# Adjustable click torque wrench with reversible ratchet

**Who and why**
- Car and light-truck workshops that tighten wheel, suspension and engine fasteners by hand.
- The user sets a torque, pulls until the wrench clicks, and stops.

**Use**
- Covers at least 40 to 180 N·m, set in steps of 2 N·m or finer, without tools.
- The setting locks and can't drift in use.
- Release within 4% of the scale, as ISO 6789 asks.
- The click is felt through a glove: at least 4 mm of give at the hand. The wrench then resets by itself.
- Hand pull at 180 N·m no more than 600 N.
- The ratchet works both ways and catches within 20 degrees.
- The scale's zero can be corrected from outside.

**Strength and life**
- No damage at 125% of the wrench's top setting.
- 5,000 clicks at the top setting.

**Size**
- No longer than 510 mm; no heavier than 1.7 kg.
- Head no wider than 50 mm, and no higher than 30 mm above the socket, with all controls.

**Must fit**
- Sockets for the 12.5 mm (1/2 inch) square of ISO 1174: 12.6 to 12.7 mm across flats, 15.5 mm long, with a spring ball to hold the socket.

**Environment**
- Oil, brake dust and damp hands; dropped in drawers.

**Making**
- 20,000 a year, by a maker of forged and machined hand tools.
- The shop has no press for reshaping hollow sections, and can't stake hardened steel.

## Design

## What the hand and the socket ask

The pull sets the length. At 180 N·m and 600 N the hand must sit at least 300 mm from the drive axis, and 510 mm is the limit overall. I put the grip's plain band, where the middle of the hand belongs, 376 mm out at the lowest setting. The range becomes 30 to 210 N·m, which leaves room at both ends of the required span. The overload case is then 1.25 × 210 = 263 N·m.

Four percent of 40 N·m is only 1.6 N·m, so friction and the fineness of the setting matter more than strength in most of the wrench.

## A release that doesn't depend on sliding

The head has a long tail that swings on a pin inside a tube. A spring holds the tail central until the set torque, then lets it snap across.

A sliding 45-degree wedge could hold the tail. Its side force is the spring force times (1 + μ)/(1 − μ), so a change of friction from 0.10 to 0.15 moves the release by 11%. That loses against a 4% limit. I use a tilting block instead: a 6 mm cube clamped between a seat in the tail and one in a spring-loaded plunger. At the set torque it tips on two opposite edges. Sliding friction then matters only at the plunger.

The block could sit near the pivot and make the wrench shorter. At 50 mm from the pin, 180 N·m needs about 2,740 N of spring force. A 20 mm spring of 4 mm wire would then see 8 × 2,740 × 16 / (π × 4³) = 1,740 MPa, too much for the wire. At 170 mm the force is 840 N and the stress 535 MPa, so the tail is long.

The release torque is spring force × (170 + 3) mm × about 1.15 for the hand's lever × 1.07 for plunger friction. The lever factor comes from the pivot lying 48 mm behind the drive axis: 376/328 at the lowest mark and 349/301 at the highest.

The block is O1 tool steel, hardened and ground on all faces, and fits any way up. The plunger is case-hardened 16MnCr5. Its fork straddles a 6 mm tongue on the tail, which keeps the seats in line and shuts the block in. The plunger runs in a bought PTFE-lined bush, 18 × 20 × 15 mm. At the top setting the side force is about 1,065 N, so μ = 0.06 costs 64 N against a spring force of 989 N.

## Spring travel against scale

The main spring has 20.25 active coils and a rate of 31.4 N/mm. It keeps 4.5 mm of preload at the lowest mark: 141 N, or 30 N·m. A 1.5 mm thread adds 47 N a turn, which is 10 N·m. Eighteen turns cover the range, and ten marks round the grip read 1 N·m each. A 1 mm pitch would need 27 turns and give an awkward 6.7 N·m a turn.

Turning the grip drives a sleeve against a piston behind the spring. A 4 mm dowel in the piston runs in a slot in the tube, stops the piston turning and ends the travel 3 mm past each end of the scale. The grip's thread covers the dowel and keeps it in.

## Holding the number

A friction clamp could slip, so the lock is positive. Four round-ended pins slide through the sleeve's floor into four of ten conical pits in the piston. The pits are 3.9 mm wide on a 4.0 mm spacing, so tightening the end knob draws the grip to the nearest division. One and a half turns of slack give 1.88 mm, and the pins need 1.36 mm to leave the pits.

To correct the zero, lock the knob, slacken a nut and turn the grip on the sleeve's M26 × 1 thread.

## A ratchet inside a 20 mm head

The gear has 24 teeth, 31 mm across and 12.7 mm wide. Each step is 15 degrees. Thirty-six teeth would step finer, but the right-angled gaps nearly fill the rim already, so the bearing flank would shrink by more than a third.

Two separate pawls each stand as a strut between a tooth and a round socket in the head. At 210 N·m the strut carries 210 / 0.0112 = 18.7 kN, or about 670 MPa on a 2.2 × 12.7 mm contact. A cam on the reversing lever holds one pawl clear. Its lobe starts to lift only just past mid throw, so one pawl is always in mesh.

The gear's hubs turn in equal bores in the head and in a 3 mm cover. Screws enter from the lever side and thread into the cover, which keeps the socket side free of screw heads.

## Tube, tail and the felt click

The 20 mm spring sets the tube's diameter: 25 mm outside, 20.5 mm inside at the rear. Bending at the block is 602 N × 131 mm = 79 N·m, only about 94 MPa. The front bore is 19 mm. The tail narrows to 13 mm, so it swings 3 mm in 163 mm, about 1 degree, before it strikes.

## Making 20,000 a year

- **Head:** 42CrMo4, drop forged with 5 degrees of draft, turned and milled, hardened and chromed. The dies save cutting a 45 mm head and a slim tail from one bar.
- **Gear:** 42CrMo4, cold formed and broached, then hardened, with ground hubs.
- **Pawls, lever, cam and plunger:** metal injection moulded, since their small odd shapes would each need several milling set-ups.
- **Cover:** stamped C45 of one thickness.
- **Tube:** 42CrMo4 cut from drawn tube. With no press to form them, the flats at the pivot are milled, which the 3 mm front wall allows.
- **Grip, piston, sleeve and knob:** turned. The lock nut is cold headed first.
- **Pins and springs:** the pivot and lock pins are cold headed in 16MnCr5 and case hardened; the springs are coiled.
- **Neck ring:** moulded nitrile rubber, squeezed between head and tube to keep dirt out.

Bought parts are the bush, dowel, screws, washers, pivot clip, detent ball and a press-in ball plunger for the square. The last avoids staking hardened steel.

## Order of assembly

The ball plunger goes into the square. Lever, detent ball, cam, pawls and springs go into the head, with the lever at mid throw so that neither pawl is lifted. Gear, cover and screws follow. The bush is pressed into the tube from the rear. Neck ring, block and plunger go on the upright tail, the tube comes down over them, and the pivot pin is clipped. Spring and piston follow from the rear and the dowel through the tube's slot, then grip, sleeve, nut, lock pins, pressure washer, knob, and the retaining washer and screw. The wrench is calibrated last.

## Check against the brief

- **Range and steps:** met, 30 to 210 N·m in steps of 1 N·m.
- **Setting lock:** met while the knob is tight. That it stays tight through thousands of clicks is to be tested.
- **Accuracy:** to be tested. The sum gives 30 N·m at the lowest mark and 212 at the top; bending of the tail should lower the latter to about 206. With a spring of nominal rate, this needs greased bush friction between about 0.04 and 0.09; springs sorted by rate to 2% narrow that band. The sleeve corrects zero only; there is no adjuster for slope.
- **Give:** met, about 5.5 mm at the top setting. The angle is small, and more would need a thinner tail or a wider bore.
- **Reset:** to be tested.
- **Hand pull:** met, 510 N at 180 N·m. At 210 N·m it is 602 N, with the grip 27 mm forward of its lowest setting.
- **Ratchet:** met, 15 degrees both ways. Whether a dry lever leaves mid throw by itself is to be tested.
- **Zero from outside:** met, but in tenths of a turn, 0.67 N·m each. Anything between turns the grip's marks away from the pits, and the lock then misses the divisions.
- **Dirt and drops:** to be tested. Neck ring and cover close the front, but the running gaps in the head and the grip's ends are not sealed.
- **Damp hands:** not shown. Tube, head and grip are chromed, but lever, gear, nut and knob are only blackened and rust unless kept oiled. A rust test must settle whether they need plating.
- **Overload:** to be tested. The tightest place is the square: 263,000 / (0.208 × 12.65³) = 625 MPa in shear at mid-face, just where the ball hole raises it. That asks for a yield strength above 625 × √3 = 1,080 MPa before the hole is counted. The gear's hardness must be set to give it, and the peak at the hole worked out, before release.
- **5,000 clicks:** to be tested.
- **Length and mass:** met, 458 mm at the lowest mark, 463 mm with grip and knob run fully back, and about 1.5 kg.
- **Head:** met, 45 mm wide and 24 mm above the socket.
- **Drive square:** met, 12.65 mm across flats and 15.5 mm long, with a ball.

One more weak spot: above about 197 N·m the tube's end enters the grip's rear thread, whose nominal minor diameter is 24.92 mm. The tube's thread crests must be held below that.

design.py (build123d, millimetres) builds the pieces and their assembly, and ends with product, the parts list, where each made piece names the folder of its shop programs. Its other words: bodies: what moves as one, the first standing still; joins: how the copies of a body hold; joints: a tree, each at 0 in the pose drawn; after: joints that move first; holds_by: the pair that keeps a setting, or hand, or load; stops: copies that meet at the end of a range; loops: pins that close a linkage; followers: pushed along until they touch; springs: their two ends; order: each copy with the way it comes from, and how far; show: about six seconds of the product at work; stands: false if it is held, hung or bolted down; tube: a soft hose that may be pinched shut; yearly: how many are made in a year; spec: the ratings, loads, sizes and flows of such a product.

FILE: design.py
"""Click torque wrench, 1/2 inch drive, 30 to 210 N m. It lies along x, lever up, at its lowest setting."""
from math import acos, asin, atan2, cos, degrees, hypot, radians, sin, sqrt, tan

from build123d import *


HEAD_T, NOSE_X, SHOULDER_X = 20, -22, 38.5
OVAL_ARCS = [(21, -70), (48, -40), (23, -35), (4, 55)]  # radius and turn, from the nose to the neck
FORGE_DRAFT, FORGE_STOCK, EDGE_R, CROWN_R = 5, 1, 4, 20
HUB_BORE, SCREW_AT, SCREW_D, SCREW_HOLE, SCREW_SINK = 25, (11, 14), 3, 3.4, 6.8
LEVER_X, HEEL_AT, PIN_HOLE = 21, (30, 6), 5
FLOOR_Z, GEAR_ROOM_R, PAWL_ROOM_X, PAWL_ROOM_R = 6, 16, 15, 16.5
PAWL_SPRING_D, BAY_D, BAY_W, BAY_DEPTH, BAY_ANGLE = 4, 10, 4.4, 0.8, 75  # seats of the pawl springs
COVER_T, COVER_R, COVER_SPAN, COVER_PLAY = 3, 18, 16, 0.05
TAIL_D, TAIL_END_D, TAPER_X, TAIL_ROOT_R = 17.5, 13, (53, 130), 0.8  # the tail's root swings clear of the tube's mouth
FACE_Z = HEAD_T / 2
LEDGE_Z = COVER_T - FACE_Z
MID_Z = (FLOOR_Z + LEDGE_Z) / 2

# Gear
TEETH, TIP_R, GAP_R, GAP_ANGLE, ROOT_FILLET, END_PLAY = 24, 15.5, 13.5, -33.7, 0.3, 0.15  # V-shaped gaps with flat flanks
HUB_D, HUB_PROUD, HUB_CHAMFER = HUB_BORE - 0.15, 0.2, 0.4
SQUARE, SQUARE_L, SQUARE_CORNERS, SQUARE_CHAMFER, SQUARE_ROOT = 12.65, 15.5, 16.5, 2.2, 0.5  # ISO 1174 drive square 12.5 (1/2 inch)
# The shop can't stake the hardened square, so its ball comes in a bought press-in shell
BALL_D, BALL_FROM_HUB, BALL_PROUD, BALL_HOLE, BALL_HOLE_DEPTH = 3, 8, 0.9, 3.95, 5.2  # the hole is reamed tight for the shell
SHELL_D, SHELL_L, SHELL_BORE, SHELL_MOUTH, SHELL_LIP, SHELL_FLOOR = 4, 5, 3.1, 2.9, 0.2, 0.4
HUB_Z = -FACE_Z - HUB_PROUD
BALL_Z, BALL_Y = HUB_Z - BALL_FROM_HUB, SQUARE / 2 + BALL_PROUD - BALL_D / 2
AXIS_Z = SQUARE_L - HUB_Z

# Pawls, lever and cam
JOURNAL_D = PIN_HOLE - 0.15  # pawl heels and lever shank, as moulded
PAWL_L, PAWL_BACK, PAWL_NOSE, PAWL_TIP_R, PAWL_SEATED = 18.65, 1.5, (2.8, 0.5), 0.4, 12.1
PAWL_SPRING_AT, PAWL_CUP_D, PAWL_CUP_DEPTH = 13, 4.2, 1
THROW, LEVER_R, LEVER_L, LEVER_TIP_R, LEVER_GAP = 22, 5.2, 11.5, 2.9, 0.05
LEVER_PLATE, PLATE_EDGE, LEVER_H, FIN_W, FIN_EDGE, LEVER_DRAFT = 1.6, 1.2, 3.6, 5, 1.6, 5
KEY_AF, KEY_Z, KEY_PLAY = 4, 1.5, 0.15  # flats that key the cam
CAM_SCREW_D, CAM_SCREW_CORE, LEVER_TAP, LEVER_DRILL = 2.5, 2.05, 6, 8  # M2.5 in the shank
CAM_H, CAM_GAP, CAM_CORNER, CAM_HOLE, CAM_TAIL, CAM_FRONT = 10, 0.2, 1.2, 2.9, 7.2, [(-1.5, 2.6), (-3.8, 0.6)]
LOBE_R, LOBE_ANGLE, MOULD_DRAFT = 6, 28, 0.5  # a lobe holds its pawl clear with all play taken up, and lifts only past mid throw, so one pawl is always seated
PEG_R, PEG_D, PEG_H, PEG_SLOT_W, PEG_SLOT_DEPTH = 3.7, 2.3, 1.4, 3, 1.5  # the lever's stop
DETENT_R, DETENT_BALL, DETENT_HOLE, DETENT_DEPTH, DIMPLE_D = 5, 3.5, 3.7, 8.8, 3.8  # the two dimples meet in a ridge
CAM_Z = FLOOR_Z - CAM_GAP
DETENT_Z = FLOOR_Z + DIMPLE_D / 2 - DETENT_BALL / sqrt(2)
PEG_SLOT_ANGLE = THROW - degrees((PEG_SLOT_W - PEG_D) / 2 / PEG_R)

# Tube and pivot
RING_D, RING_AF, RING_GAP, RING_CORNER, RING_EDGE = 26.5, 22.8, 4, 4, 1
RING_BORE, RING_L = TAIL_D - 0.5, RING_GAP + 0.7  # free sizes: stretched over the tail, squeezed 15% between head and tube
TUBE_D, TUBE_L, TUBE_CHAMFER = 25, 329.5, 0.4
TUBE_BORE, SPRING_BORE, BORE_CHAMFER = 19, 20.5, 0.3  # as drawn in front, drilled out behind the bush
FLATS_AF, FLATS_L, RUNOUT_R = 21.5, 104, 45  # flats milled on a thick wall instead of pressed
PIVOT_X, PIVOT_HEAD_D, PIVOT_HEAD_H = 48, 8, 1.4
PIVOT_HOLE, PIVOT_D = 6, 5.9
CLIP_GROOVE, CLIP_T, CLIP_D, CLIP_GAP, PIVOT_TIP = 5, 0.7, 11, 0.3, 1.2  # DIN 6799 size 5
PITCH, TURNS, TUBE_THREAD_L, THREAD_CHAMFER = 1.5, 18, 61, 1  # M25 x 1.5 6g, 10 N m a turn
TICK_DEPTH, TICK_ANGLE, INDEX_DEPTH = 0.25, 24, 0.2
GUIDE_D, GUIDE_L, GUIDE_TOP, GUIDE_AT, GUIDE_HOLE, SLOT_W = 4, 16, 11.4, 4, 4.1, 4.2  # a slip fit: the grip's thread keeps the pin in
TUBE_X = SHOULDER_X + RING_GAP
TRAVEL = PITCH * TURNS
OVERRUN = 2 * PITCH  # room past each end of the scale, for the sleeve to take up the spring's free length

# Release: torque = spring force x (ARM + BLOCK / 2) x 1.15 for a hand on the grip's plain band x 1.07 for the plunger's friction
# (greased PTFE, mu 0.06; it stays within 4% from 0.04 to 0.09). The sleeve sets the zero; the spring's rate sets the slope.
ARM, BLOCK = 170, 6  # a cube, right any way up
SEAT_W, SEAT_DEPTH, SEAT_SLOPE = 6.1, 1.2, 30
# The plunger's fork straddles a tongue on the tail: it keeps the seats in line, shuts the block in, and bears beside it, so it can't cock
TONGUE_D, TONGUE_T, TONGUE_L, FORK_W, FORK_L = 10.5, 6, 7, 6.5, 10.5  # lengths count from the seats' floors
PLUNGER_D, PLUNGER_BACK, PLUNGER_BORE, PLUNGER_BORE_L, VENT_D, CHAMFER = 17.95, 6, 9, 2, 2.5, 0.5
BUSH_BORE, BUSH_D, BUSH_L, BUSH_DRILL = 18, 20, 15, 19.7  # ISO 3547 wrapped bush in an H7 seat
SEAT_X = PIVOT_X + ARM
STRIKE_X = SEAT_X - TONGUE_L
PLUNGER_X = SEAT_X + BLOCK
BUSH_X = PLUNGER_X - FORK_L
SPRING_X = PLUNGER_X + PLUNGER_BACK
SWING = round(degrees((TUBE_BORE - TAIL_END_D) / 2 / (STRIKE_X - PIVOT_X)) - 0.01, 2)

# Grip and lock. To calibrate, lock the knob, slacken the nut and turn the grip on the sleeve: 6.7 N m a turn.
GRIP_X, GRIP_L, GRIP_D, NOSE_CHAMFER = 303, 110, 29.5, 0.6
KNURL_D, KNURL_BANDS = 30.5, [(15.5, 70.5), (75, 98)]  # diamond knurl, drawn plain like the threads
DIVISIONS, MARK_D, MARK_L, MARK_R = 10, 1, 4.5, GRIP_D / 2 + 0.2
SKIRT_BORE, SKIRT_L, GRIP_THREAD_L, GRIP_ROOM, REAR_THREAD_L = 25.5, 40, 26, 26.4, 16
FINE_D, FINE_PITCH, FINE_CHAMFER = 26, 1, 0.7  # M26 x 1
SLEEVE_IN, SLEEVE_L, SLEEVE_BORE, SLEEVE_FLOOR, STEM_HOLE = 10, 24, 22, 6, 8.5
NUT_AF, NUT_L, NUT_COLLAR, NUT_CORNERS, NUT_FLARE, NUT_BACK_D, NUT_BACK_L = 30, 14, (29.5, 2), 34, 4, 27.5, 3
PISTON_D, WAIST_D, WAIST, COLLAR_D = 20.35, 12, (11, 38), 19.8  # the collar enters the tube without touching it
PISTON_L, STEM_D, STEM_PITCH, STEM_PLAIN = 43, 8, 1.25, 6  # M8 stem
KEEPER_D, KEEPER_CORE, STEM_TAP, STEM_DRILL = 4, 3.3, 9, 12  # M4 in its end
LOCK_R, LOCK_PIN_D, LOCK_PIN_L, LOCK_HOLE = 6.5, 2.85, 8, 3
PIT_D, PIT_ANGLE, PINNED_PITS = 3.9, 90, (0, 2, 5, 7)  # steep pits that all but meet, so the knob draws the grip to a division
WASHER_T, KNOB_NOSE_D, KNOB_THREAD_L, KNOB_BORE, KNOB_TURNS = 1.6, 16, 10, 13, 1.5
KNOB_D, KNOB_L, KNOB_HEAD_L, KNOB_EDGE = 21, 24.5, 8.5, 2  # knurled head, drawn plain
HAND_X = GRIP_X + (KNURL_BANDS[0][1] + KNURL_BANDS[1][0]) / 2
SLEEVE_X = GRIP_X + GRIP_L - SLEEVE_IN
PISTON_X = SLEEVE_X - PISTON_L
PIT_DEPTH = PIT_D / 2 / tan(radians(PIT_ANGLE / 2))
LOCK_LIFT = PIT_DEPTH + LOCK_PIN_D / 2 * (1 - 1 / sin(radians(PIT_ANGLE / 2)))
WASHER_X = SLEEVE_X - LOCK_LIFT + LOCK_PIN_L
KNOB_X = WASHER_X + WASHER_T
KNOB_SLACK = KNOB_TURNS * STEM_PITCH
KEEPER_X = KNOB_X + KNOB_THREAD_L + KNOB_SLACK
STEM_L = KEEPER_X - SLEEVE_X


def polar(r, angle, about=(0, 0)):
    return about[0] + r * cos(radians(angle)), about[1] + r * sin(radians(angle))


def both_sides(point):
    return [point, (point[0], -point[1])]


def cup_floor(lean):
    """Middle of the spring's seat in the +y pawl, when that leans by this angle."""
    return polar(PAWL_BACK - PAWL_CUP_DEPTH, 90 - lean, polar(PAWL_SPRING_AT, 180 - lean, HEEL_AT))


# The cam's lobe holds the +y pawl clear; the -y pawl is in mesh, for tightening.
LOBE_TO_HEEL = Vector(HEEL_AT) - Vector(polar(LOBE_R, LOBE_ANGLE + THROW, (LEVER_X, 0)))
PAWL_LIFTED = 90 - degrees(atan2(LOBE_TO_HEEL.Y, LOBE_TO_HEEL.X) + acos((JOURNAL_D / 2 + CAM_CORNER) / LOBE_TO_HEEL.length))
DETENT_AT = polar(DETENT_R, THROW, (LEVER_X, 0))
BAY_AT = polar(PAWL_ROOM_R + BAY_DEPTH - BAY_D / 2, BAY_ANGLE, (PAWL_ROOM_X, 0))
BAY_SEAT = polar(sqrt(BAY_D**2 - PAWL_SPRING_D**2) / 2, BAY_ANGLE, BAY_AT)
LOCK_PLACES = [polar(LOCK_R, 360 / DIVISIONS * pit) for pit in PINNED_PITS]

# Springs: wire, outside diameter, active coils, free length, fitted length
MAIN_SPRING = (4, 20, 20.25, 134.5, PISTON_X - SPRING_X)
PAWL_SPRING = (0.3, PAWL_SPRING_D, 6, 11.2, 7.2)
LIFTED_SPRING = (*PAWL_SPRING[:4], 3.5)  # the same spring, behind the pawl that is held clear
DETENT_SPRING = (0.5, 3.4, 7, 9.4, DETENT_Z - DETENT_BALL / 2 - CAM_Z + DETENT_DEPTH)

ON_Z = (Align.CENTER, Align.CENTER, Align.MIN)
UNDER_Z = (Align.CENTER, Align.CENTER, Align.MAX)


def head_forging():
    """The head as it leaves the dies, parted at z = 0."""
    with BuildPart() as forging:
        with BuildLine() as oval:
            point, heading = (NOSE_X, 0), (0, 1)
            for radius, turn in OVAL_ARCS:
                arc = JernArc(point, heading, radius, turn)
                point, heading = arc @ 1, arc % 1
            mirror(about=Plane.XZ)
            JernArc(point, heading, point.Y, -180)
        with BuildSketch(Plane.XZ) as side:
            top, inner = FACE_Z + FORGE_STOCK, NOSE_X + 2 * EDGE_R
            drafted = NOSE_X + top * tan(radians(FORGE_DRAFT))
            Polygon((NOSE_X, 0), (drafted, -top), (inner, -top), (inner, top), (drafted, top), align=None)
            fillet(side.vertices().group_by(Axis.X)[1], EDGE_R)
            fillet(side.vertices().sort_by(Axis.X)[0], CROWN_R)
        sweep(path=oval.wire(), is_frenet=False)
        with BuildSketch():
            make_face(oval.edges())
            offset(amount=-2 * EDGE_R + 1)
        extrude(amount=top, both=True)
        with BuildSketch() as tail:
            root, tip, end = TAIL_D / 2 + FORGE_STOCK, TAIL_END_D / 2 + FORGE_STOCK, SEAT_X + SEAT_DEPTH + 2 * FORGE_STOCK
            Polygon((HEEL_AT[0], 0), (end, 0), (end - 0.7, tip), (TAPER_X[1], tip), (TAPER_X[0], root), (HEEL_AT[0], root), align=None)
            fillet(tail.vertices().sort_by(Axis.X)[-2], 2)
        revolve(axis=Axis.X)
    return forging.part


def tail_profile():
    root, end, tongue = TAIL_D / 2, TAIL_END_D / 2, TONGUE_D / 2
    return [(SHOULDER_X, root), (TAPER_X[0], root), (TAPER_X[1], end), (STRIKE_X, end), (STRIKE_X + end - tongue, tongue), (SEAT_X + SEAT_DEPTH, tongue)]


def ratchet_room():
    with BuildSketch() as room:
        Circle(GEAR_ROOM_R)
        with Locations((PAWL_ROOM_X, 0)):
            Circle(PAWL_ROOM_R)
    return room.sketch


def cover_outline(play=0):
    with BuildSketch() as outline:
        with Locations((COVER_SPAN / 2, 0)):
            SlotCenterToCenter(COVER_SPAN, 2 * (COVER_R - play))
    return outline.sketch


def make_head():
    forging, room, recess = head_forging(), ratchet_room(), cover_outline()
    with BuildPart() as head:
        add(forging)
        split(bisect_by=Plane.XY.offset(FACE_Z), keep=Keep.BOTTOM)
        split(bisect_by=Plane.XY.offset(-FACE_Z), keep=Keep.TOP)
        split(bisect_by=Plane.YZ.offset(SHOULDER_X), keep=Keep.BOTTOM)
        with BuildSketch():
            Polygon((SEAT_X + SEAT_DEPTH, 0), *tail_profile()[::-1], (SHOULDER_X, 0), align=None)
        revolve(axis=Axis.X)
        fillet(head.edges().filter_by(GeomType.CIRCLE).filter_by_position(Axis.X, SHOULDER_X - 0.01, SHOULDER_X + 0.01).sort_by(SortBy.LENGTH)[-1], TAIL_ROOT_R)
        with BuildSketch(Plane.YZ.offset(STRIKE_X)):
            Circle(TAIL_D / 2)
            Rectangle(TAIL_D, TONGUE_T, mode=Mode.SUBTRACT)
        extrude(amount=TONGUE_L + SEAT_DEPTH, mode=Mode.SUBTRACT)
        with BuildSketch(Plane.YZ.offset(SEAT_X)):
            Rectangle(SEAT_W, TAIL_D)
        extrude(amount=SEAT_DEPTH, taper=-SEAT_SLOPE, mode=Mode.SUBTRACT)
        with BuildSketch(Plane.XY.offset(-FACE_Z)):
            add(recess)
        extrude(amount=COVER_T, mode=Mode.SUBTRACT)
        with BuildSketch(Plane.XY.offset(LEDGE_Z)):
            add(room)
        extrude(amount=FLOOR_Z - LEDGE_Z, mode=Mode.SUBTRACT)
        with BuildSketch(Plane.XY.offset(FLOOR_Z)):
            SlotArc(CenterArc((LEVER_X, 0), PEG_R, 180 - PEG_SLOT_ANGLE, 2 * PEG_SLOT_ANGLE, mode=Mode.PRIVATE), PEG_SLOT_W)
        extrude(amount=PEG_SLOT_DEPTH, mode=Mode.SUBTRACT)
        with Locations((0, 0, MID_Z)), Locations(*both_sides(BAY_AT)):
            Cylinder(BAY_D / 2, BAY_W, mode=Mode.SUBTRACT)
        with Locations((0, 0, FLOOR_Z)), Locations(*both_sides(DETENT_AT)):
            Cone(DIMPLE_D / 2, 0, DIMPLE_D / 2, align=ON_Z, mode=Mode.SUBTRACT)
        Hole(HUB_BORE / 2)
        with Locations((LEVER_X, 0), *both_sides(HEEL_AT)):
            Hole(PIN_HOLE / 2)
        with Locations((PIVOT_X, 0)):
            Hole(PIVOT_HOLE / 2)
        with Locations((0, 0, FACE_Z)), Locations(*both_sides(SCREW_AT)):
            CounterSinkHole(SCREW_HOLE / 2, SCREW_SINK / 2, counter_sink_angle=90)
    return head.part


def gear_outline():
    flank = (sqrt(2 * TIP_R**2 - GAP_R**2) - GAP_R) / 2
    with BuildSketch() as gap:
        Polygon((GAP_R, 0), (GAP_R + 2 * flank, -2 * flank), (GAP_R + 2 * flank, 2 * flank), align=None)
        fillet(gap.vertices().sort_by(Axis.X)[0], ROOT_FILLET)
    with BuildSketch() as teeth:
        Circle(TIP_R)
        with PolarLocations(0, TEETH, GAP_ANGLE):
            add(gap.sketch, mode=Mode.SUBTRACT)
    return teeth.sketch


def square_outline():
    with BuildSketch() as square:
        Rectangle(SQUARE, SQUARE)
        Circle(SQUARE_CORNERS / 2, mode=Mode.INTERSECT)
    return square.sketch


def gear_profile(stock=0, hub_stock=0):
    """Radius and height, from the square's end up to the rear hub."""
    hub, edge, corner, end = HUB_D / 2 + hub_stock, HUB_CHAMFER + hub_stock, SQUARE_CORNERS / 2 + stock, HUB_Z - SQUARE_L
    return [(0, end), (corner - SQUARE_CHAMFER - stock, end), (corner, end + SQUARE_CHAMFER + stock), (corner, HUB_Z), (hub - edge, HUB_Z), (hub, HUB_Z + edge),
            (hub, LEDGE_Z + END_PLAY), (TIP_R, LEDGE_Z + END_PLAY), (TIP_R, FLOOR_Z - END_PLAY), (hub, FLOOR_Z - END_PLAY), (hub, FACE_Z - edge), (hub - edge, FACE_Z), (0, FACE_Z)]


def make_gear():
    teeth, square = gear_outline(), square_outline()
    with BuildPart() as gear:
        with BuildSketch(Plane.XZ):
            Polygon(*gear_profile(SQUARE_ROOT), align=None)
        revolve(axis=Axis.Z)
        with BuildSketch(Plane.XY.offset(LEDGE_Z)):
            Circle(TIP_R + 1)
            add(teeth, mode=Mode.SUBTRACT)
        extrude(amount=FLOOR_Z - LEDGE_Z, mode=Mode.SUBTRACT)
        with BuildSketch(Plane.XY.offset(HUB_Z)):
            Circle(HUB_D / 2)
            add(square, mode=Mode.SUBTRACT)
        extrude(amount=-SQUARE_L, mode=Mode.SUBTRACT)
        fillet(gear.faces().filter_by(Plane.XY).sort_by(Axis.Z)[1].inner_wires()[0].edges(), SQUARE_ROOT)
        with Locations(Plane((0, SQUARE / 2, BALL_Z), z_dir=(0, 1, 0))):
            Hole(BALL_HOLE / 2, BALL_HOLE_DEPTH)
    return gear.part


def make_ball_shell():
    with BuildPart() as shell:
        Cylinder(SHELL_D / 2, SHELL_L, align=UNDER_Z)
        chamfer(shell.edges().sort_by(Axis.Z)[0], 0.3)
        Cylinder(SHELL_MOUTH / 2, SHELL_LIP, align=UNDER_Z, mode=Mode.SUBTRACT)
        with Locations((0, 0, -SHELL_LIP)):
            Cylinder(SHELL_BORE / 2, SHELL_L - SHELL_LIP - SHELL_FLOOR, align=UNDER_Z, mode=Mode.SUBTRACT)
    return shell.part


def make_pawl(side):
    """Heel on the z axis, tip toward -x, back toward y = side."""
    heel = JOURNAL_D / 2
    with BuildPart() as pawl:
        with BuildSketch(Plane.XY.offset(LEDGE_Z + END_PLAY)) as bar:
            Polygon((0, -heel), (0, PAWL_BACK), (PAWL_NOSE[0] - PAWL_L, PAWL_BACK), (-PAWL_L, PAWL_NOSE[1]), (-PAWL_L, -heel), align=None)
            fillet(bar.vertices().filter_by_position(Axis.X, -PAWL_L, -heel), PAWL_TIP_R)
        extrude(amount=FLOOR_Z - LEDGE_Z - 2 * END_PLAY)
        with Locations((0, 0, LEDGE_Z + END_PLAY)):
            Cylinder(heel, FACE_Z - LEDGE_Z - END_PLAY, align=ON_Z)
        chamfer(pawl.edges().sort_by(Axis.Z)[-1], 0.3)
        with Locations(Plane((-PAWL_SPRING_AT, PAWL_BACK, MID_Z), z_dir=(0, 1, 0))):
            Hole(PAWL_CUP_D / 2, PAWL_CUP_DEPTH)
        if side < 0:
            mirror(about=Plane.XZ, mode=Mode.REPLACE)
    return pawl.part


def make_loosening_pawl():
    return make_pawl(1)


def make_tightening_pawl():
    return make_pawl(-1)


def make_lever(tapped=True):
    lean = degrees(acos((LEVER_R - LEVER_TIP_R) / LEVER_L))
    with BuildPart() as lever:
        with BuildSketch(Plane.XY.offset(FACE_Z + LEVER_GAP)):
            with BuildLine():
                hub = CenterArc((0, 0), LEVER_R, lean, 360 - 2 * lean)
                tip = CenterArc((LEVER_L, 0), LEVER_TIP_R, -lean, 2 * lean)
                Line(hub @ 0, tip @ 1)
                Line(hub @ 1, tip @ 0)
            make_face()
        extrude(amount=LEVER_PLATE, taper=LEVER_DRAFT)
        fillet(lever.edges().group_by(Axis.Z)[-1], PLATE_EDGE)
        with BuildSketch(Plane.XY.offset(FACE_Z + LEVER_GAP)):
            SlotCenterPoint((LEVER_L / 2 - 1, 0), (LEVER_L, 0), FIN_W)
        extrude(amount=LEVER_H, taper=LEVER_DRAFT)
        fillet(lever.edges().group_by(Axis.Z)[-1], FIN_EDGE)
        with BuildSketch(Plane.XY.offset(KEY_Z)):
            Circle(JOURNAL_D / 2)
        extrude(amount=FACE_Z + LEVER_GAP - KEY_Z)
        with BuildSketch(Plane.XY.offset(KEY_Z)):
            Circle(JOURNAL_D)
            Rectangle(2 * JOURNAL_D, KEY_AF, mode=Mode.SUBTRACT)
        extrude(amount=FLOOR_Z - KEY_Z, mode=Mode.SUBTRACT)
        if tapped:
            with Locations((0, 0, KEY_Z)):
                Cylinder(CAM_SCREW_D / 2, LEVER_TAP, align=ON_Z, mode=Mode.SUBTRACT)
                Cylinder(CAM_SCREW_CORE / 2, LEVER_DRILL, align=ON_Z, mode=Mode.SUBTRACT)
    return lever.part

def make_cam():
    side = [polar(LOBE_R, LOBE_ANGLE), *CAM_FRONT]
    with BuildPart() as cam:
        with BuildSketch(Plane.XY.offset(CAM_Z - CAM_H)):
            Polygon((CAM_TAIL, 0), *side, *[(x, -y) for x, y in side[::-1]], align=None)
            offset(amount=CAM_CORNER)
        extrude(amount=CAM_H, taper=MOULD_DRAFT)
        with Locations((-PEG_R, 0, CAM_Z)):
            Cylinder(PEG_D / 2, PEG_H, align=ON_Z)
        with BuildSketch(Plane.XY.offset(KEY_Z)):
            Circle((JOURNAL_D + KEY_PLAY) / 2)
            Rectangle(2 * JOURNAL_D, KEY_AF + KEY_PLAY, mode=Mode.INTERSECT)
        extrude(amount=CAM_Z - KEY_Z, mode=Mode.SUBTRACT)
        Hole(CAM_HOLE / 2)
        with Locations((DETENT_R, 0, CAM_Z)):
            Hole(DETENT_HOLE / 2, DETENT_DEPTH)
    return cam.part


def make_cover():
    outline = cover_outline(COVER_PLAY)
    with BuildPart() as cover:
        with BuildSketch():
            add(outline)
        extrude(amount=COVER_T)
        Hole(HUB_BORE / 2)
        with Locations(*both_sides(SCREW_AT)):
            Hole(SCREW_D / 2)
    return cover.part


def make_neck_ring():
    with BuildPart() as ring:
        with BuildSketch(Plane.YZ) as outline:
            Circle(RING_D / 2)
            Rectangle(2 * RING_D, RING_AF, mode=Mode.INTERSECT)
            fillet(outline.vertices(), RING_CORNER)
            Circle(RING_BORE / 2, mode=Mode.SUBTRACT)
        extrude(amount=RING_L)
        fillet(ring.edges().group_by(Axis.X)[0] + ring.edges().group_by(Axis.X)[-1], RING_EDGE)
    return ring.part


def runout():
    """Length of the arc in which a flat runs out."""
    return sqrt(RUNOUT_R**2 - (RUNOUT_R - (TUBE_D - FLATS_AF) / 2) ** 2)


def tick_places():
    return [GRIP_X - TUBE_X - turn * PITCH for turn in range(TURNS + 1)]


def slot_ends():
    lowest, beyond = PISTON_X + GUIDE_AT - TUBE_X, OVERRUN - (SLOT_W - GUIDE_D) / 2
    return lowest - TRAVEL - beyond, lowest + beyond


def guide_slot():
    with BuildSketch() as slot:
        SlotCenterPoint((sum(slot_ends()) / 2, 0), (slot_ends()[1], 0), SLOT_W)
    return slot.sketch


def tube_inside():
    bore, drilled, seat, rear, c, step = TUBE_BORE / 2, BUSH_DRILL / 2, BUSH_D / 2, SPRING_BORE / 2, BORE_CHAMFER, BUSH_X - TUBE_X
    return [(0, bore + c), (c, bore), (step - 0.7, bore), (step - 0.6, drilled), (step, drilled), (step, seat), (step + BUSH_L, seat), (step + BUSH_L + 0.15, rear),
            (TUBE_L - c, rear), (TUBE_L, rear + c)]


def make_tube():
    r, c, ticks, slot = TUBE_D / 2, TUBE_CHAMFER, tick_places(), guide_slot()
    with BuildPart() as tick:
        with BuildSketch(Plane.XZ.rotated((-TICK_ANGLE, 0, 0))):
            Polygon((0, r - TICK_DEPTH), (2 * TICK_DEPTH, r + TICK_DEPTH), (-2 * TICK_DEPTH, r + TICK_DEPTH), align=None)
        revolve(axis=Axis.X, revolution_arc=2 * TICK_ANGLE)
    with BuildPart() as tube:
        with BuildSketch():
            Polygon(*tube_inside(), (TUBE_L, r - THREAD_CHAMFER), (TUBE_L - THREAD_CHAMFER, r), (c, r), (0, r - c), align=None)
        revolve(axis=Axis.X)
        with BuildSketch(Plane.XZ):
            with Locations((0, FLATS_AF / 2)):
                Rectangle(FLATS_L, r, align=(Align.MIN, Align.MIN))
            with Locations((FLATS_L, FLATS_AF / 2 + RUNOUT_R)):
                Circle(RUNOUT_R)
            mirror(about=Plane.XZ)
        extrude(amount=r, both=True, mode=Mode.SUBTRACT)
        with Locations((PIVOT_X - TUBE_X, 0)):
            Hole(PIVOT_HOLE / 2)
        extrude(slot, amount=r, mode=Mode.SUBTRACT)
        with Locations(*[(x, 0) for x in ticks]):
            add(tick.part, mode=Mode.SUBTRACT)
        with BuildSketch(Plane.YZ.offset(ticks[-1] - PITCH)):  # the line that the grip is read against
            Polygon((0, r - INDEX_DEPTH), (2 * INDEX_DEPTH, r + INDEX_DEPTH), (-2 * INDEX_DEPTH, r + INDEX_DEPTH), align=None)
        extrude(amount=TRAVEL + 1.5 * PITCH, mode=Mode.SUBTRACT)
    return tube.part


def pivot_profile(stock=0):
    """Radius and height; the head bears on z = 0."""
    r, head, groove, tip = PIVOT_D / 2 + stock, PIVOT_HEAD_D / 2, -FLATS_AF - CLIP_GAP, -FLATS_AF - CLIP_GAP - CLIP_T - 0.05 - PIVOT_TIP
    return [(0, tip), (r - 0.3, tip), (r, tip + 0.3), (r, groove - CLIP_T - 0.05), (CLIP_GROOVE / 2, groove - CLIP_T - 0.05), (CLIP_GROOVE / 2, groove), (r, groove),
            (r, 0), (head, 0), (head, PIVOT_HEAD_H - 0.4), (head - 0.4, PIVOT_HEAD_H), (0, PIVOT_HEAD_H)]


def make_pivot_pin():
    with BuildPart() as pin:
        with BuildSketch(Plane.XZ):
            Polygon(*pivot_profile(), align=None)
        revolve(axis=Axis.Z)
    return pin.part


def make_block():
    with BuildPart() as block:
        Box(BLOCK, BLOCK, BLOCK, align=(Align.MIN, Align.CENTER, Align.CENTER))
    return block.part


def make_plunger(stock=0):
    """The seat's floor lies at x = 0."""
    r, c, floor, mouth = PLUNGER_D / 2 + stock, CHAMFER + stock, PLUNGER_BACK - PLUNGER_BORE_L, SEAT_W / 2 + SEAT_DEPTH * tan(radians(SEAT_SLOPE))
    with BuildPart() as plunger:
        with BuildSketch():
            Polygon((-FORK_L, VENT_D / 2), (floor, VENT_D / 2), (floor, PLUNGER_BORE / 2 - CHAMFER), (PLUNGER_BACK, PLUNGER_BORE / 2), (PLUNGER_BACK, r),
                    (c - FORK_L, r), (-FORK_L, r - c), align=None)
        revolve(axis=Axis.X)
        with BuildSketch(Plane.YZ.offset(-SEAT_DEPTH)):
            Rectangle(2 * PLUNGER_D, FORK_W)
        extrude(amount=SEAT_DEPTH - FORK_L, taper=-MOULD_DRAFT, mode=Mode.SUBTRACT)
        with BuildSketch():
            Polygon(*both_sides((0, SEAT_W / 2)), *both_sides((-SEAT_DEPTH, -mouth)), align=None)
        extrude(amount=FORK_W / 2, both=True, mode=Mode.SUBTRACT)
    return plunger.part


def make_bush():
    with BuildPart() as bush:
        Cylinder(BUSH_D / 2, BUSH_L, align=ON_Z)
        Hole(BUSH_BORE / 2)
        chamfer(bush.edges().filter_by(GeomType.CIRCLE), 0.2)
        with Locations((-BUSH_D / 2, 0)):  # its joint, away from the loaded sides
            Box(BUSH_D, 0.25, BUSH_L, align=ON_Z, mode=Mode.SUBTRACT)
    return bush.part


def piston_profile():
    r, collar, stem, end = PISTON_D / 2, COLLAR_D / 2, STEM_D / 2, PISTON_L + STEM_L
    return [(0, r - CHAMFER), (CHAMFER, r), (WAIST[0], r), (WAIST[0], WAIST_D / 2), (WAIST[1], WAIST_D / 2), (WAIST[1], collar),
            (PISTON_L - CHAMFER, collar), (PISTON_L, collar - CHAMFER), (PISTON_L, stem), (end - 0.8, stem), (end, stem - 0.8)]


def make_piston():
    end = PISTON_L + STEM_L
    with BuildPart() as piston:
        with BuildSketch():
            Polygon((0, 0), (end - STEM_DRILL, 0), (end - STEM_DRILL, KEEPER_CORE / 2), (end - STEM_TAP, KEEPER_CORE / 2), (end - STEM_TAP, KEEPER_D / 2),
                    (end, KEEPER_D / 2), *piston_profile()[::-1], align=None)
        revolve(axis=Axis.X)
        with Locations(Plane.YZ.offset(PISTON_L)), PolarLocations(LOCK_R, DIVISIONS):
            Cone(0, PIT_D / 2, PIT_DEPTH, align=UNDER_Z, mode=Mode.SUBTRACT)
        with Locations((GUIDE_AT, 0, GUIDE_TOP - GUIDE_L)):
            Cylinder(GUIDE_HOLE / 2, GUIDE_L, align=ON_Z, mode=Mode.SUBTRACT)
    return piston.part


def grip_outside():
    r, k, c = GRIP_D / 2, KNURL_D / 2, NOSE_CHAMFER
    bands = [p for a, b in KNURL_BANDS for p in ((a, r), (a + 2 * (k - r), k), (b - 2 * (k - r), k), (b, r))]
    return [(0, r - c), (c, r), *bands, (GRIP_L - 0.3, r), (GRIP_L, r - 0.3)]


def make_grip():
    thread_end, rear = SKIRT_L + GRIP_THREAD_L, GRIP_L - REAR_THREAD_L
    with BuildPart() as grip:
        with BuildSketch():
            Polygon((0, SKIRT_BORE / 2 + NOSE_CHAMFER), (NOSE_CHAMFER, SKIRT_BORE / 2), (SKIRT_L - (SKIRT_BORE - TUBE_D) / 2, SKIRT_BORE / 2), (SKIRT_L, TUBE_D / 2), (thread_end, TUBE_D / 2), (thread_end, GRIP_ROOM / 2),
                    (rear, GRIP_ROOM / 2), (rear, FINE_D / 2), (GRIP_L, FINE_D / 2), *grip_outside()[::-1], align=None)
        revolve(axis=Axis.X)
        with BuildSketch(Plane.YZ), PolarLocations(MARK_R, DIVISIONS, 90):  # one mark a newton metre
            Circle(MARK_D / 2)
        extrude(amount=MARK_L, mode=Mode.SUBTRACT)
    return grip.part


def make_sleeve():
    r, c = FINE_D / 2, FINE_CHAMFER
    with BuildPart() as sleeve:
        with BuildSketch():
            Polygon((0, STEM_HOLE / 2), (SLEEVE_FLOOR, STEM_HOLE / 2), (SLEEVE_FLOOR, SLEEVE_BORE / 2), (SLEEVE_L, SLEEVE_BORE / 2), (SLEEVE_L, r - c), (SLEEVE_L - c, r), (c, r), (0, r - c), align=None)
        revolve(axis=Axis.X)
        with Locations(Plane.YZ), Locations(*LOCK_PLACES):
            Hole(LOCK_HOLE / 2)
    return sleeve.part


def nut_outside():
    collar, length = NUT_COLLAR
    return [(0, collar / 2), (length, collar / 2), (length + NUT_FLARE, NUT_CORNERS / 2), (NUT_L - NUT_BACK_L, NUT_CORNERS / 2), (NUT_L, NUT_BACK_D / 2)]


def make_lock_nut():
    with BuildPart() as nut:
        with BuildSketch():
            Polygon((0, FINE_D / 2), (NUT_L, FINE_D / 2), *nut_outside()[::-1], align=None)
        revolve(axis=Axis.X)
        with BuildSketch(Plane.YZ):
            RegularPolygon(NUT_AF / 2, 6, major_radius=False)
        extrude(amount=NUT_L, mode=Mode.INTERSECT)
    return nut.part


def make_lock_pin():
    with BuildPart() as pin:
        with BuildSketch(Plane.XZ) as half:
            Rectangle(LOCK_PIN_D / 2, LOCK_PIN_L, align=(Align.MIN, Align.MIN))
            fillet(half.vertices().group_by(Axis.X)[-1], LOCK_PIN_D / 2 - 0.001)
        revolve(axis=Axis.Z)
    return pin.part


def knob_outside():
    nose, r, step = KNOB_NOSE_D / 2, KNOB_D / 2, KNOB_L - KNOB_HEAD_L
    return [(0, nose - CHAMFER), (CHAMFER, nose), (step, nose), (step, r - CHAMFER), (step + CHAMFER, r), (KNOB_L - KNOB_EDGE, r), (KNOB_L, r - KNOB_EDGE)]


def make_lock_knob():
    with BuildPart() as knob:
        with BuildSketch():
            Polygon((0, STEM_D / 2), (KNOB_THREAD_L, STEM_D / 2), (KNOB_THREAD_L, KNOB_BORE / 2), (KNOB_L, KNOB_BORE / 2), *knob_outside()[::-1], align=None)
        revolve(axis=Axis.X)
    return knob.part


def make_ring(bore, outside, length):
    with BuildPart() as ring:
        Cylinder(outside / 2, length, align=ON_Z)
        Hole(bore / 2)
    return ring.part


def make_spring(wire, outside, coils, free, fitted):
    """The room that the coils fill when fitted."""
    return make_ring(outside - 2 * wire, outside, fitted)


def make_ball(d):
    with BuildPart() as ball:
        Sphere(d / 2)
    return ball.part


def make_pan_screw(d, length, head_d, head_h):
    """ISO 7045"""
    with BuildPart() as screw:
        Cylinder(head_d / 2, head_h, align=ON_Z)
        fillet(screw.edges().sort_by(Axis.Z)[-1], head_h / 2)
        Cylinder(d / 2, length, align=UNDER_Z)
        with BuildSketch(Plane.XY.offset(head_h)), PolarLocations(0, 2, angular_range=180):
            Rectangle(d, d / 4)
        extrude(amount=-head_h / 2, mode=Mode.SUBTRACT)
    return screw.part


def make_cover_screw():
    """ISO 10642 M3 x 20"""
    with BuildPart() as screw:
        Cone(SCREW_D / 2, 6.72 / 2, 1.86, align=UNDER_Z)
        Cylinder(SCREW_D / 2, HEAD_T, align=UNDER_Z)
        with BuildSketch():
            RegularPolygon(1, 6, major_radius=False)
        extrude(amount=-1.3, mode=Mode.SUBTRACT)
    return screw.part


def make_clip():
    with BuildPart() as clip:
        with BuildSketch():
            Circle(CLIP_D / 2)
            Circle(CLIP_GROOVE / 2, mode=Mode.SUBTRACT)
            Polygon((0, -1.6), (CLIP_D, -4.3), (CLIP_D, 4.3), (0, 1.6), align=None, mode=Mode.SUBTRACT)
        extrude(amount=CLIP_T)
    return clip.part


def make_guide_pin():
    with BuildPart() as pin:
        Cylinder(GUIDE_D / 2, GUIDE_L, align=ON_Z)
        chamfer(pin.edges().filter_by(GeomType.CIRCLE), 0.2)
    return pin.part


def at(x, y=0, z=0):
    """A point of the product, from the wrench's axis."""
    return [x, y, AXIS_Z + z]


def spring_place(side, lean):
    """From the bay in the wall toward the pawl's cup."""
    (x0, y0), (x1, y1) = BAY_SEAT, cup_floor(lean)
    return Plane(at(x0, side * y0, MID_Z), z_dir=(x1 - x0, side * (y1 - y0), 0)).location


ALONG_X, ALONG_Y, TURNED_OVER = (0, 90, 0), (-90, 0, 0), (180, 0, 0)

if __name__ == "__main__":
    cover_screw, lock_pin = make_cover_screw(), make_lock_pin()
    assembly = Compound(children=[
        Location(at(TUBE_X)) * make_tube(),  # Tube-1
        Location(at(0)) * make_head(),  # Head-1
        Location(at(0)) * make_gear(),  # Ratchet gear-1
        Location(at(0, SQUARE / 2, BALL_Z), ALONG_Y) * make_ball_shell(),  # Socket ball shell-1
        Location(at(0, BALL_Y, BALL_Z)) * make_ball(BALL_D),  # Socket ball-1
        Location(at(*HEEL_AT), (0, 0, -PAWL_LIFTED)) * make_loosening_pawl(),  # Loosening pawl-1
        Location(at(*both_sides(HEEL_AT)[1]), (0, 0, PAWL_SEATED)) * make_tightening_pawl(),  # Tightening pawl-1
        spring_place(1, PAWL_LIFTED) * make_spring(*LIFTED_SPRING),  # Loosening pawl spring-1
        spring_place(-1, PAWL_SEATED) * make_spring(*PAWL_SPRING),  # Tightening pawl spring-1
        Location(at(LEVER_X), (0, 0, THROW)) * make_lever(),  # Reversing lever-1
        Location(at(LEVER_X), (0, 0, THROW)) * make_cam(),  # Cam-1
        Location(at(LEVER_X, 0, CAM_Z - CAM_H), TURNED_OVER) * make_pan_screw(CAM_SCREW_D, 10, 5, 2.1),  # Cam screw-1
        Location(at(*DETENT_AT, CAM_Z - DETENT_DEPTH)) * make_spring(*DETENT_SPRING),  # Detent spring-1
        Location(at(*DETENT_AT, DETENT_Z)) * make_ball(DETENT_BALL),  # Detent ball-1
        Location(at(0, 0, -FACE_Z)) * make_cover(),  # Cover-1
        *[Location(at(*place, FACE_Z - 0.04)) * cover_screw for place in both_sides(SCREW_AT)],  # Cover screw
        Location(at((SHOULDER_X + TUBE_X - RING_L) / 2)) * make_neck_ring(),  # Neck ring-1
        Location(at(PIVOT_X, 0, FLATS_AF / 2)) * make_pivot_pin(),  # Pivot pin-1
        Location(at(PIVOT_X, 0, -FLATS_AF / 2 - CLIP_GAP - 0.02 - CLIP_T), (0, 0, 180)) * make_clip(),  # Pivot clip-1
        Location(at(SEAT_X)) * make_block(),  # Tilting block-1
        Location(at(PLUNGER_X)) * make_plunger(),  # Plunger-1
        Location(at(BUSH_X), ALONG_X) * make_bush(),  # Plunger bush-1
        Location(at(SPRING_X), ALONG_X) * make_spring(*MAIN_SPRING),  # Main spring-1
        Location(at(PISTON_X)) * make_piston(),  # Piston-1
        Location(at(PISTON_X + GUIDE_AT, 0, GUIDE_TOP - GUIDE_L)) * make_guide_pin(),  # Guide pin-1
        Location(at(GRIP_X)) * make_grip(),  # Grip-1
        Location(at(SLEEVE_X)) * make_sleeve(),  # Calibration sleeve-1
        Location(at(GRIP_X + GRIP_L)) * make_lock_nut(),  # Lock nut-1
        *[Location(at(SLEEVE_X - LOCK_LIFT, *place), ALONG_X) * lock_pin for place in LOCK_PLACES],  # Lock pin
        Location(at(WASHER_X), ALONG_X) * make_ring(8.4, 16, WASHER_T),  # Pressure washer-1
        Location(at(KNOB_X)) * make_lock_knob(),  # Lock knob-1
        Location(at(KEEPER_X), ALONG_X) * make_ring(4.3, 12, 1),  # Retaining washer-1
        Location(at(KEEPER_X + 1), ALONG_X) * make_pan_screw(KEEPER_D, 8, 8, 3.1),  # Retaining screw-1
    ])


def made(folder, material, finish, *threads):
    return {"folder": folder, "material": material, "finish": finish, **({"threads": list(threads)} if threads else {})}


def thread(male, d, pitch, start, end):
    return {"male": male, "d": d, "pitch": pitch, "from": [start, 0, 0], "to": [end, 0, 0]}


def put(copies, way, travel):
    return {"put": copies.split(", "), "from": way, "travel": travel}


ALLOY, CARBON, CASE, FREE_CUTTING, BLACK = "alloy steel 42CrMo4", "steel C45", "case-hardening steel 16MnCr5", "free-cutting steel 11SMnPb30", "blackened steel"
UP, DOWN, FRONT, REAR, SIDE = [0, 0, 1], [0, 0, -1], [-1, 0, 0], [1, 0, 0], [0, 1, 0]
BALL_PLUNGER = "press-in ball plunger 4 x 5, smooth, without collar, 3 to 6 N"
PINS = [f"Lock pin-{k + 1}" for k in range(len(LOCK_PLACES))]
UNLOCKED = {"unlock": 360 * KNOB_TURNS, "lock pins": LOCK_LIFT}
BLOCK_TILT = 45 - degrees(asin((BLOCK - ARM * sin(radians(SWING))) / hypot(BLOCK, BLOCK))) + SWING

product = {
    "name": "Click torque wrench, 1/2 inch, 30 to 210 N m",
    "yearly": 20000,

    "pieces": {
        "Tube": made("tube", ALLOY, "chrome", thread(True, TUBE_D, PITCH, TUBE_L - TUBE_THREAD_L, TUBE_L)),
        "Head": made("head", ALLOY, "chrome"),
        "Ratchet gear": made("ratchet_gear", ALLOY, BLACK),
        "Socket ball shell": {"bought": BALL_PLUNGER, "material": "stainless steel", "finish": "stainless steel", "grams": 0.2},
        "Socket ball": {"bought": BALL_PLUNGER, "material": "hardened steel", "finish": "hardened steel", "grams": 0.11},
        "Loosening pawl": made("loosening_pawl", ALLOY, BLACK),
        "Tightening pawl": made("tightening_pawl", ALLOY, BLACK),
        "Loosening pawl spring": made("loosening_pawl_spring", "spring steel", "steel"),
        "Tightening pawl spring": made("tightening_pawl_spring", "spring steel", "steel"),
        "Reversing lever": made("reversing_lever", ALLOY, BLACK),
        "Cam": made("cam", ALLOY, BLACK),
        "Cam screw": {"bought": "ISO7045 M2.5x10"},
        "Detent spring": made("detent_spring", "spring steel", "steel"),
        "Detent ball": {"bought": "BALL 3.5"},
        "Cover": made("cover", CARBON, BLACK),
        "Cover screw": {"bought": "ISO10642 M3x20", "finish": BLACK},
        "Neck ring": made("neck_ring", "rubber NBR", "black rubber"),
        "Pivot pin": made("pivot_pin", CASE, "copper"),
        "Pivot clip": {"bought": "DIN6799 5", "finish": BLACK},
        "Tilting block": made("tilting_block", "tool steel O1", "steel"),
        "Plunger": made("plunger", CASE, "steel"),
        "Plunger bush": {"bought": "wrapped composite bush 18 x 20 x 15", "material": "mild steel strip with sintered bronze and PTFE lining", "finish": "tin-plated steel", "grams": 6.7},
        "Main spring": made("main_spring", "spring steel", "steel"),
        "Piston": made("piston", CARBON, BLACK, thread(True, STEM_D, STEM_PITCH, PISTON_L + STEM_PLAIN, PISTON_L + STEM_L)),
        "Guide pin": {"bought": "hardened dowel pin 4 m6 x 16, steel, ISO 8734", "material": "hardened steel, 60 HRC", "finish": "ground steel", "grams": 1.6},
        "Grip": made("grip", "structural steel S355", "chrome", thread(False, TUBE_D, PITCH, SKIRT_L, SKIRT_L + GRIP_THREAD_L), thread(False, FINE_D, FINE_PITCH, GRIP_L - REAR_THREAD_L, GRIP_L)),
        "Calibration sleeve": made("calibration_sleeve", CASE, BLACK, thread(True, FINE_D, FINE_PITCH, 0, SLEEVE_L)),
        "Lock nut": made("lock_nut", "cold-heading steel C10C", BLACK, thread(False, FINE_D, FINE_PITCH, 0, NUT_L)),
        "Lock pin": made("lock_pin", CASE, "steel"),
        "Pressure washer": {"bought": "ISO7089 M8"},
        "Lock knob": made("lock_knob", FREE_CUTTING, BLACK, thread(False, STEM_D, STEM_PITCH, 0, KNOB_THREAD_L)),
        "Retaining washer": {"bought": "large or penny washer ISO7093 M4, 12 x 1, zinc steel", "material": "mild steel", "finish": "zinc steel", "grams": 0.8},
        "Retaining screw": {"bought": "ISO7045 M4x8", "finish": BLACK},
    },
    "bodies": {
        "gear": ["Ratchet gear-1", "Socket ball shell-1"],  # stands still on the fastener
        "tube": ["Tube-1", "Pivot pin-1", "Pivot clip-1", "Plunger bush-1", "Main spring-1"],
        "head": ["Head-1", "Cover-1", "Cover screw-1", "Cover screw-2", "Neck ring-1", "Loosening pawl spring-1", "Tightening pawl spring-1"],
        "socket ball": ["Socket ball-1"],
        "loosening pawl": ["Loosening pawl-1"],
        "tightening pawl": ["Tightening pawl-1"],
        "lever": ["Reversing lever-1", "Cam-1", "Cam screw-1", "Detent spring-1"],
        "detent": ["Detent ball-1"],
        "block": ["Tilting block-1"],
        "plunger": ["Plunger-1"],
        "piston": ["Piston-1", "Guide pin-1", "Retaining washer-1", "Retaining screw-1"],
        "grip": ["Grip-1", "Calibration sleeve-1", "Lock nut-1"],
        "lock pins": [*PINS, "Pressure washer-1"],  # five loose pieces that move together
        "knob": ["Lock knob-1"],
    },
    "joins": [["Plunger bush-1", "Tube-1", "press"], ["Socket ball shell-1", "Ratchet gear-1", "press"],
              ["Neck ring-1", "Head-1", "press"],
              ["Cam screw-1", "Reversing lever-1", "glue"], ["Retaining screw-1", "Piston-1", "glue"],  # thread locker
              ["Cover screw-1", "Cover-1", "glue"], ["Cover screw-2", "Cover-1", "glue"]],
    "joints": [
        {"name": "ratchet", "type": "hinge", "on": "gear", "moves": "head", "at": at(0), "axis": UP},
        {"name": "click", "type": "hinge", "on": "head", "moves": "tube", "at": at(PIVOT_X), "axis": DOWN, "range": [0, SWING]},
        # No pin: the spring holds the block's front edge in the corner of the tail's seat
        {"name": "tilt", "type": "hinge", "on": "head", "moves": "block", "at": at(SEAT_X, -BLOCK / 2), "axis": DOWN, "range": [0, BLOCK_TILT]},
        {"name": "plunge", "type": "slide", "on": "tube", "moves": "plunger", "at": at(PLUNGER_X), "axis": REAR, "range": [0, 2.1]},
        {"name": "socket ball", "type": "slide", "on": "gear", "moves": "socket ball", "at": at(0, BALL_Y, BALL_Z), "axis": [0, -1, 0], "range": [0, BALL_PROUD]},
        {"name": "loosening pawl", "type": "hinge", "on": "head", "moves": "loosening pawl", "at": at(*HEEL_AT), "axis": UP, "range": [-0.5, PAWL_LIFTED - PAWL_SEATED + 0.3]},
        {"name": "tightening pawl", "type": "hinge", "on": "head", "moves": "tightening pawl", "at": at(*both_sides(HEEL_AT)[1]), "axis": DOWN, "range": [PAWL_SEATED - PAWL_LIFTED - 0.5, 0.3]},
        {"name": "reverse", "type": "hinge", "on": "head", "moves": "lever", "at": at(LEVER_X), "axis": DOWN, "range": [0, 2 * THROW], "holds_by": ["Detent ball-1", "Head-1"]},
        {"name": "detent", "type": "slide", "on": "lever", "moves": "detent", "at": at(*DETENT_AT, DETENT_Z), "axis": UP, "range": [-1.25, 0]},
        # The guide pin ends the range through the piston; backward the grip idles a little more, until it meets the washer
        {"name": "setting", "type": "screw", "on": "tube", "moves": "grip", "at": at(GRIP_X), "axis": FRONT, "pitch": PITCH, "range": [-360 * OVERRUN / PITCH, 360 * (TRAVEL + OVERRUN) / PITCH], "after": UNLOCKED, "holds_by": ["Lock pin-1", "Piston-1"]},
        {"name": "piston", "type": "slide", "on": "tube", "moves": "piston", "at": at(PISTON_X), "axis": REAR, "range": [-TRAVEL - OVERRUN, OVERRUN]},
        {"name": "unlock", "type": "screw", "on": "piston", "moves": "knob", "at": at(KNOB_X), "axis": REAR, "pitch": STEM_PITCH, "range": [0, 360 * KNOB_TURNS]},
        {"name": "lock pins", "type": "slide", "on": "grip", "moves": "lock pins", "at": at(SLEEVE_X), "axis": REAR, "range": [0, KNOB_SLACK], "after": {"unlock": 360 * KNOB_TURNS}},
    ],
    "loops": [{"between": ["block", "plunger"], "at": at(PLUNGER_X, BLOCK / 2), "axis": UP}],  # no pin: the block's rear edge in its seat
    "followers": [
        {"joint": "tightening pawl", "between": ["Tightening pawl-1", "Ratchet gear-1", "Cam-1"], "toward": 1},
        {"joint": "loosening pawl", "between": ["Loosening pawl-1", "Ratchet gear-1", "Cam-1"], "toward": 1},
        {"joint": "detent", "between": ["Detent ball-1", "Head-1"], "toward": 1},
        {"joint": "piston", "between": ["Piston-1", "Calibration sleeve-1"], "toward": 1},
    ],
    "stops": [
        {"joint": "click", "at": SWING, "between": ["Head-1", "Tube-1"]},
        {"joint": "reverse", "at": 0, "between": ["Cam-1", "Head-1"]},
        {"joint": "reverse", "at": 2 * THROW, "between": ["Cam-1", "Head-1"]},
        {"joint": "piston", "at": OVERRUN, "between": ["Guide pin-1", "Tube-1"]},
        {"joint": "piston", "at": -TRAVEL - OVERRUN, "between": ["Guide pin-1", "Tube-1"]},
        {"joint": "unlock", "at": 360 * KNOB_TURNS, "between": ["Lock knob-1", "Retaining washer-1"]},
        {"joint": "socket ball", "at": 0, "between": ["Socket ball-1", "Socket ball shell-1"]},
    ],
    "springs": [
        {"copy": "Main spring-1", "from": ["plunger", at(SPRING_X)], "to": ["piston", at(PISTON_X)]},
        {"copy": "Detent spring-1", "from": ["lever", at(*DETENT_AT, CAM_Z - DETENT_DEPTH)], "to": ["detent", at(*DETENT_AT, CAM_Z - DETENT_DEPTH + DETENT_SPRING[4])]},
        {"copy": "Loosening pawl spring-1", "from": ["head", at(*BAY_SEAT, MID_Z)], "to": ["loosening pawl", at(*cup_floor(PAWL_LIFTED), MID_Z)]},
        {"copy": "Tightening pawl spring-1", "from": ["head", at(*both_sides(BAY_SEAT)[1], MID_Z)], "to": ["tightening pawl", at(*both_sides(cup_floor(PAWL_SEATED))[1], MID_Z)]},
    ],
    "order": [
        {"group": "gear", "steps": [{"put": ["Ratchet gear-1"]}, put("Socket ball shell-1, Socket ball-1", SIDE, 10)]},
        {"group": "cam", "steps": [{"put": ["Cam-1"]}, put("Detent spring-1", UP, 10)]},
        # Ratchet and release are greased. The block is laid in the fork, the fork is set on the upright tail, and the tube goes down over both.
        {"group": "release", "steps": [{"put": ["Plunger-1"]}, put("Tilting block-1", FRONT, 12)]},
        # The pawl springs go in with the lever at mid throw, where neither pawl is lifted.
        {"group": "head", "steps": [
            {"put": ["Head-1"]}, put("Reversing lever-1", UP, 15), put("Detent ball-1", DOWN, 20), put("@cam", DOWN, 22), put("Cam screw-1", DOWN, 22),
            put("Loosening pawl-1, Tightening pawl-1", DOWN, 25), put("Loosening pawl spring-1, Tightening pawl spring-1", DOWN, 15),
            put("@gear", DOWN, 25), put("Cover-1", DOWN, 25), put("Cover screw-1, Cover screw-2", UP, 25), put("Neck ring-1", REAR, 190), put("@release", REAR, 10)]},
        {"put": ["Tube-1"]}, put("Plunger bush-1", REAR, 165), put("@head", FRONT, 195), put("Pivot pin-1", UP, 30), put("Pivot clip-1", REAR, 12),
        put("Main spring-1", REAR, 145), put("Piston-1", REAR, 20), put("Guide pin-1", UP, 20),
        put("Grip-1", REAR, 130), put("Calibration sleeve-1", REAR, 30), put("Lock nut-1", REAR, 20), put(", ".join(PINS), REAR, 30),
        put("Pressure washer-1", REAR, 25), put("Lock knob-1", REAR, 22), put("Retaining washer-1", REAR, 18), put("Retaining screw-1", REAR, 25),
    ],
    "show": [
        {"move": UNLOCKED, "seconds": 0.7},
        {"move": {"setting": 360 * 10}, "seconds": 2},
        {"move": {"lock pins": 0, "unlock": 0}, "seconds": 0.6},
        {"move": {"ratchet": 30}, "seconds": 1},
        {"move": {"click": SWING}, "seconds": 0.3},
        {"move": {"click": 0}, "seconds": 0.4},
        {"move": {"reverse": 2 * THROW}, "seconds": 0.6},
        {"move": {"ratchet": 0}, "seconds": 0.8},
    ],
    "stands": False,
    "spec": {"size": [460, None, None], "grams": 1500, "loads": [{"joint": "ratchet", "newton_metres": 210}, {"on": "Grip-1", "newtons": 610, "way": [0, -1, 0], "at": at(HAND_X)}]},
}
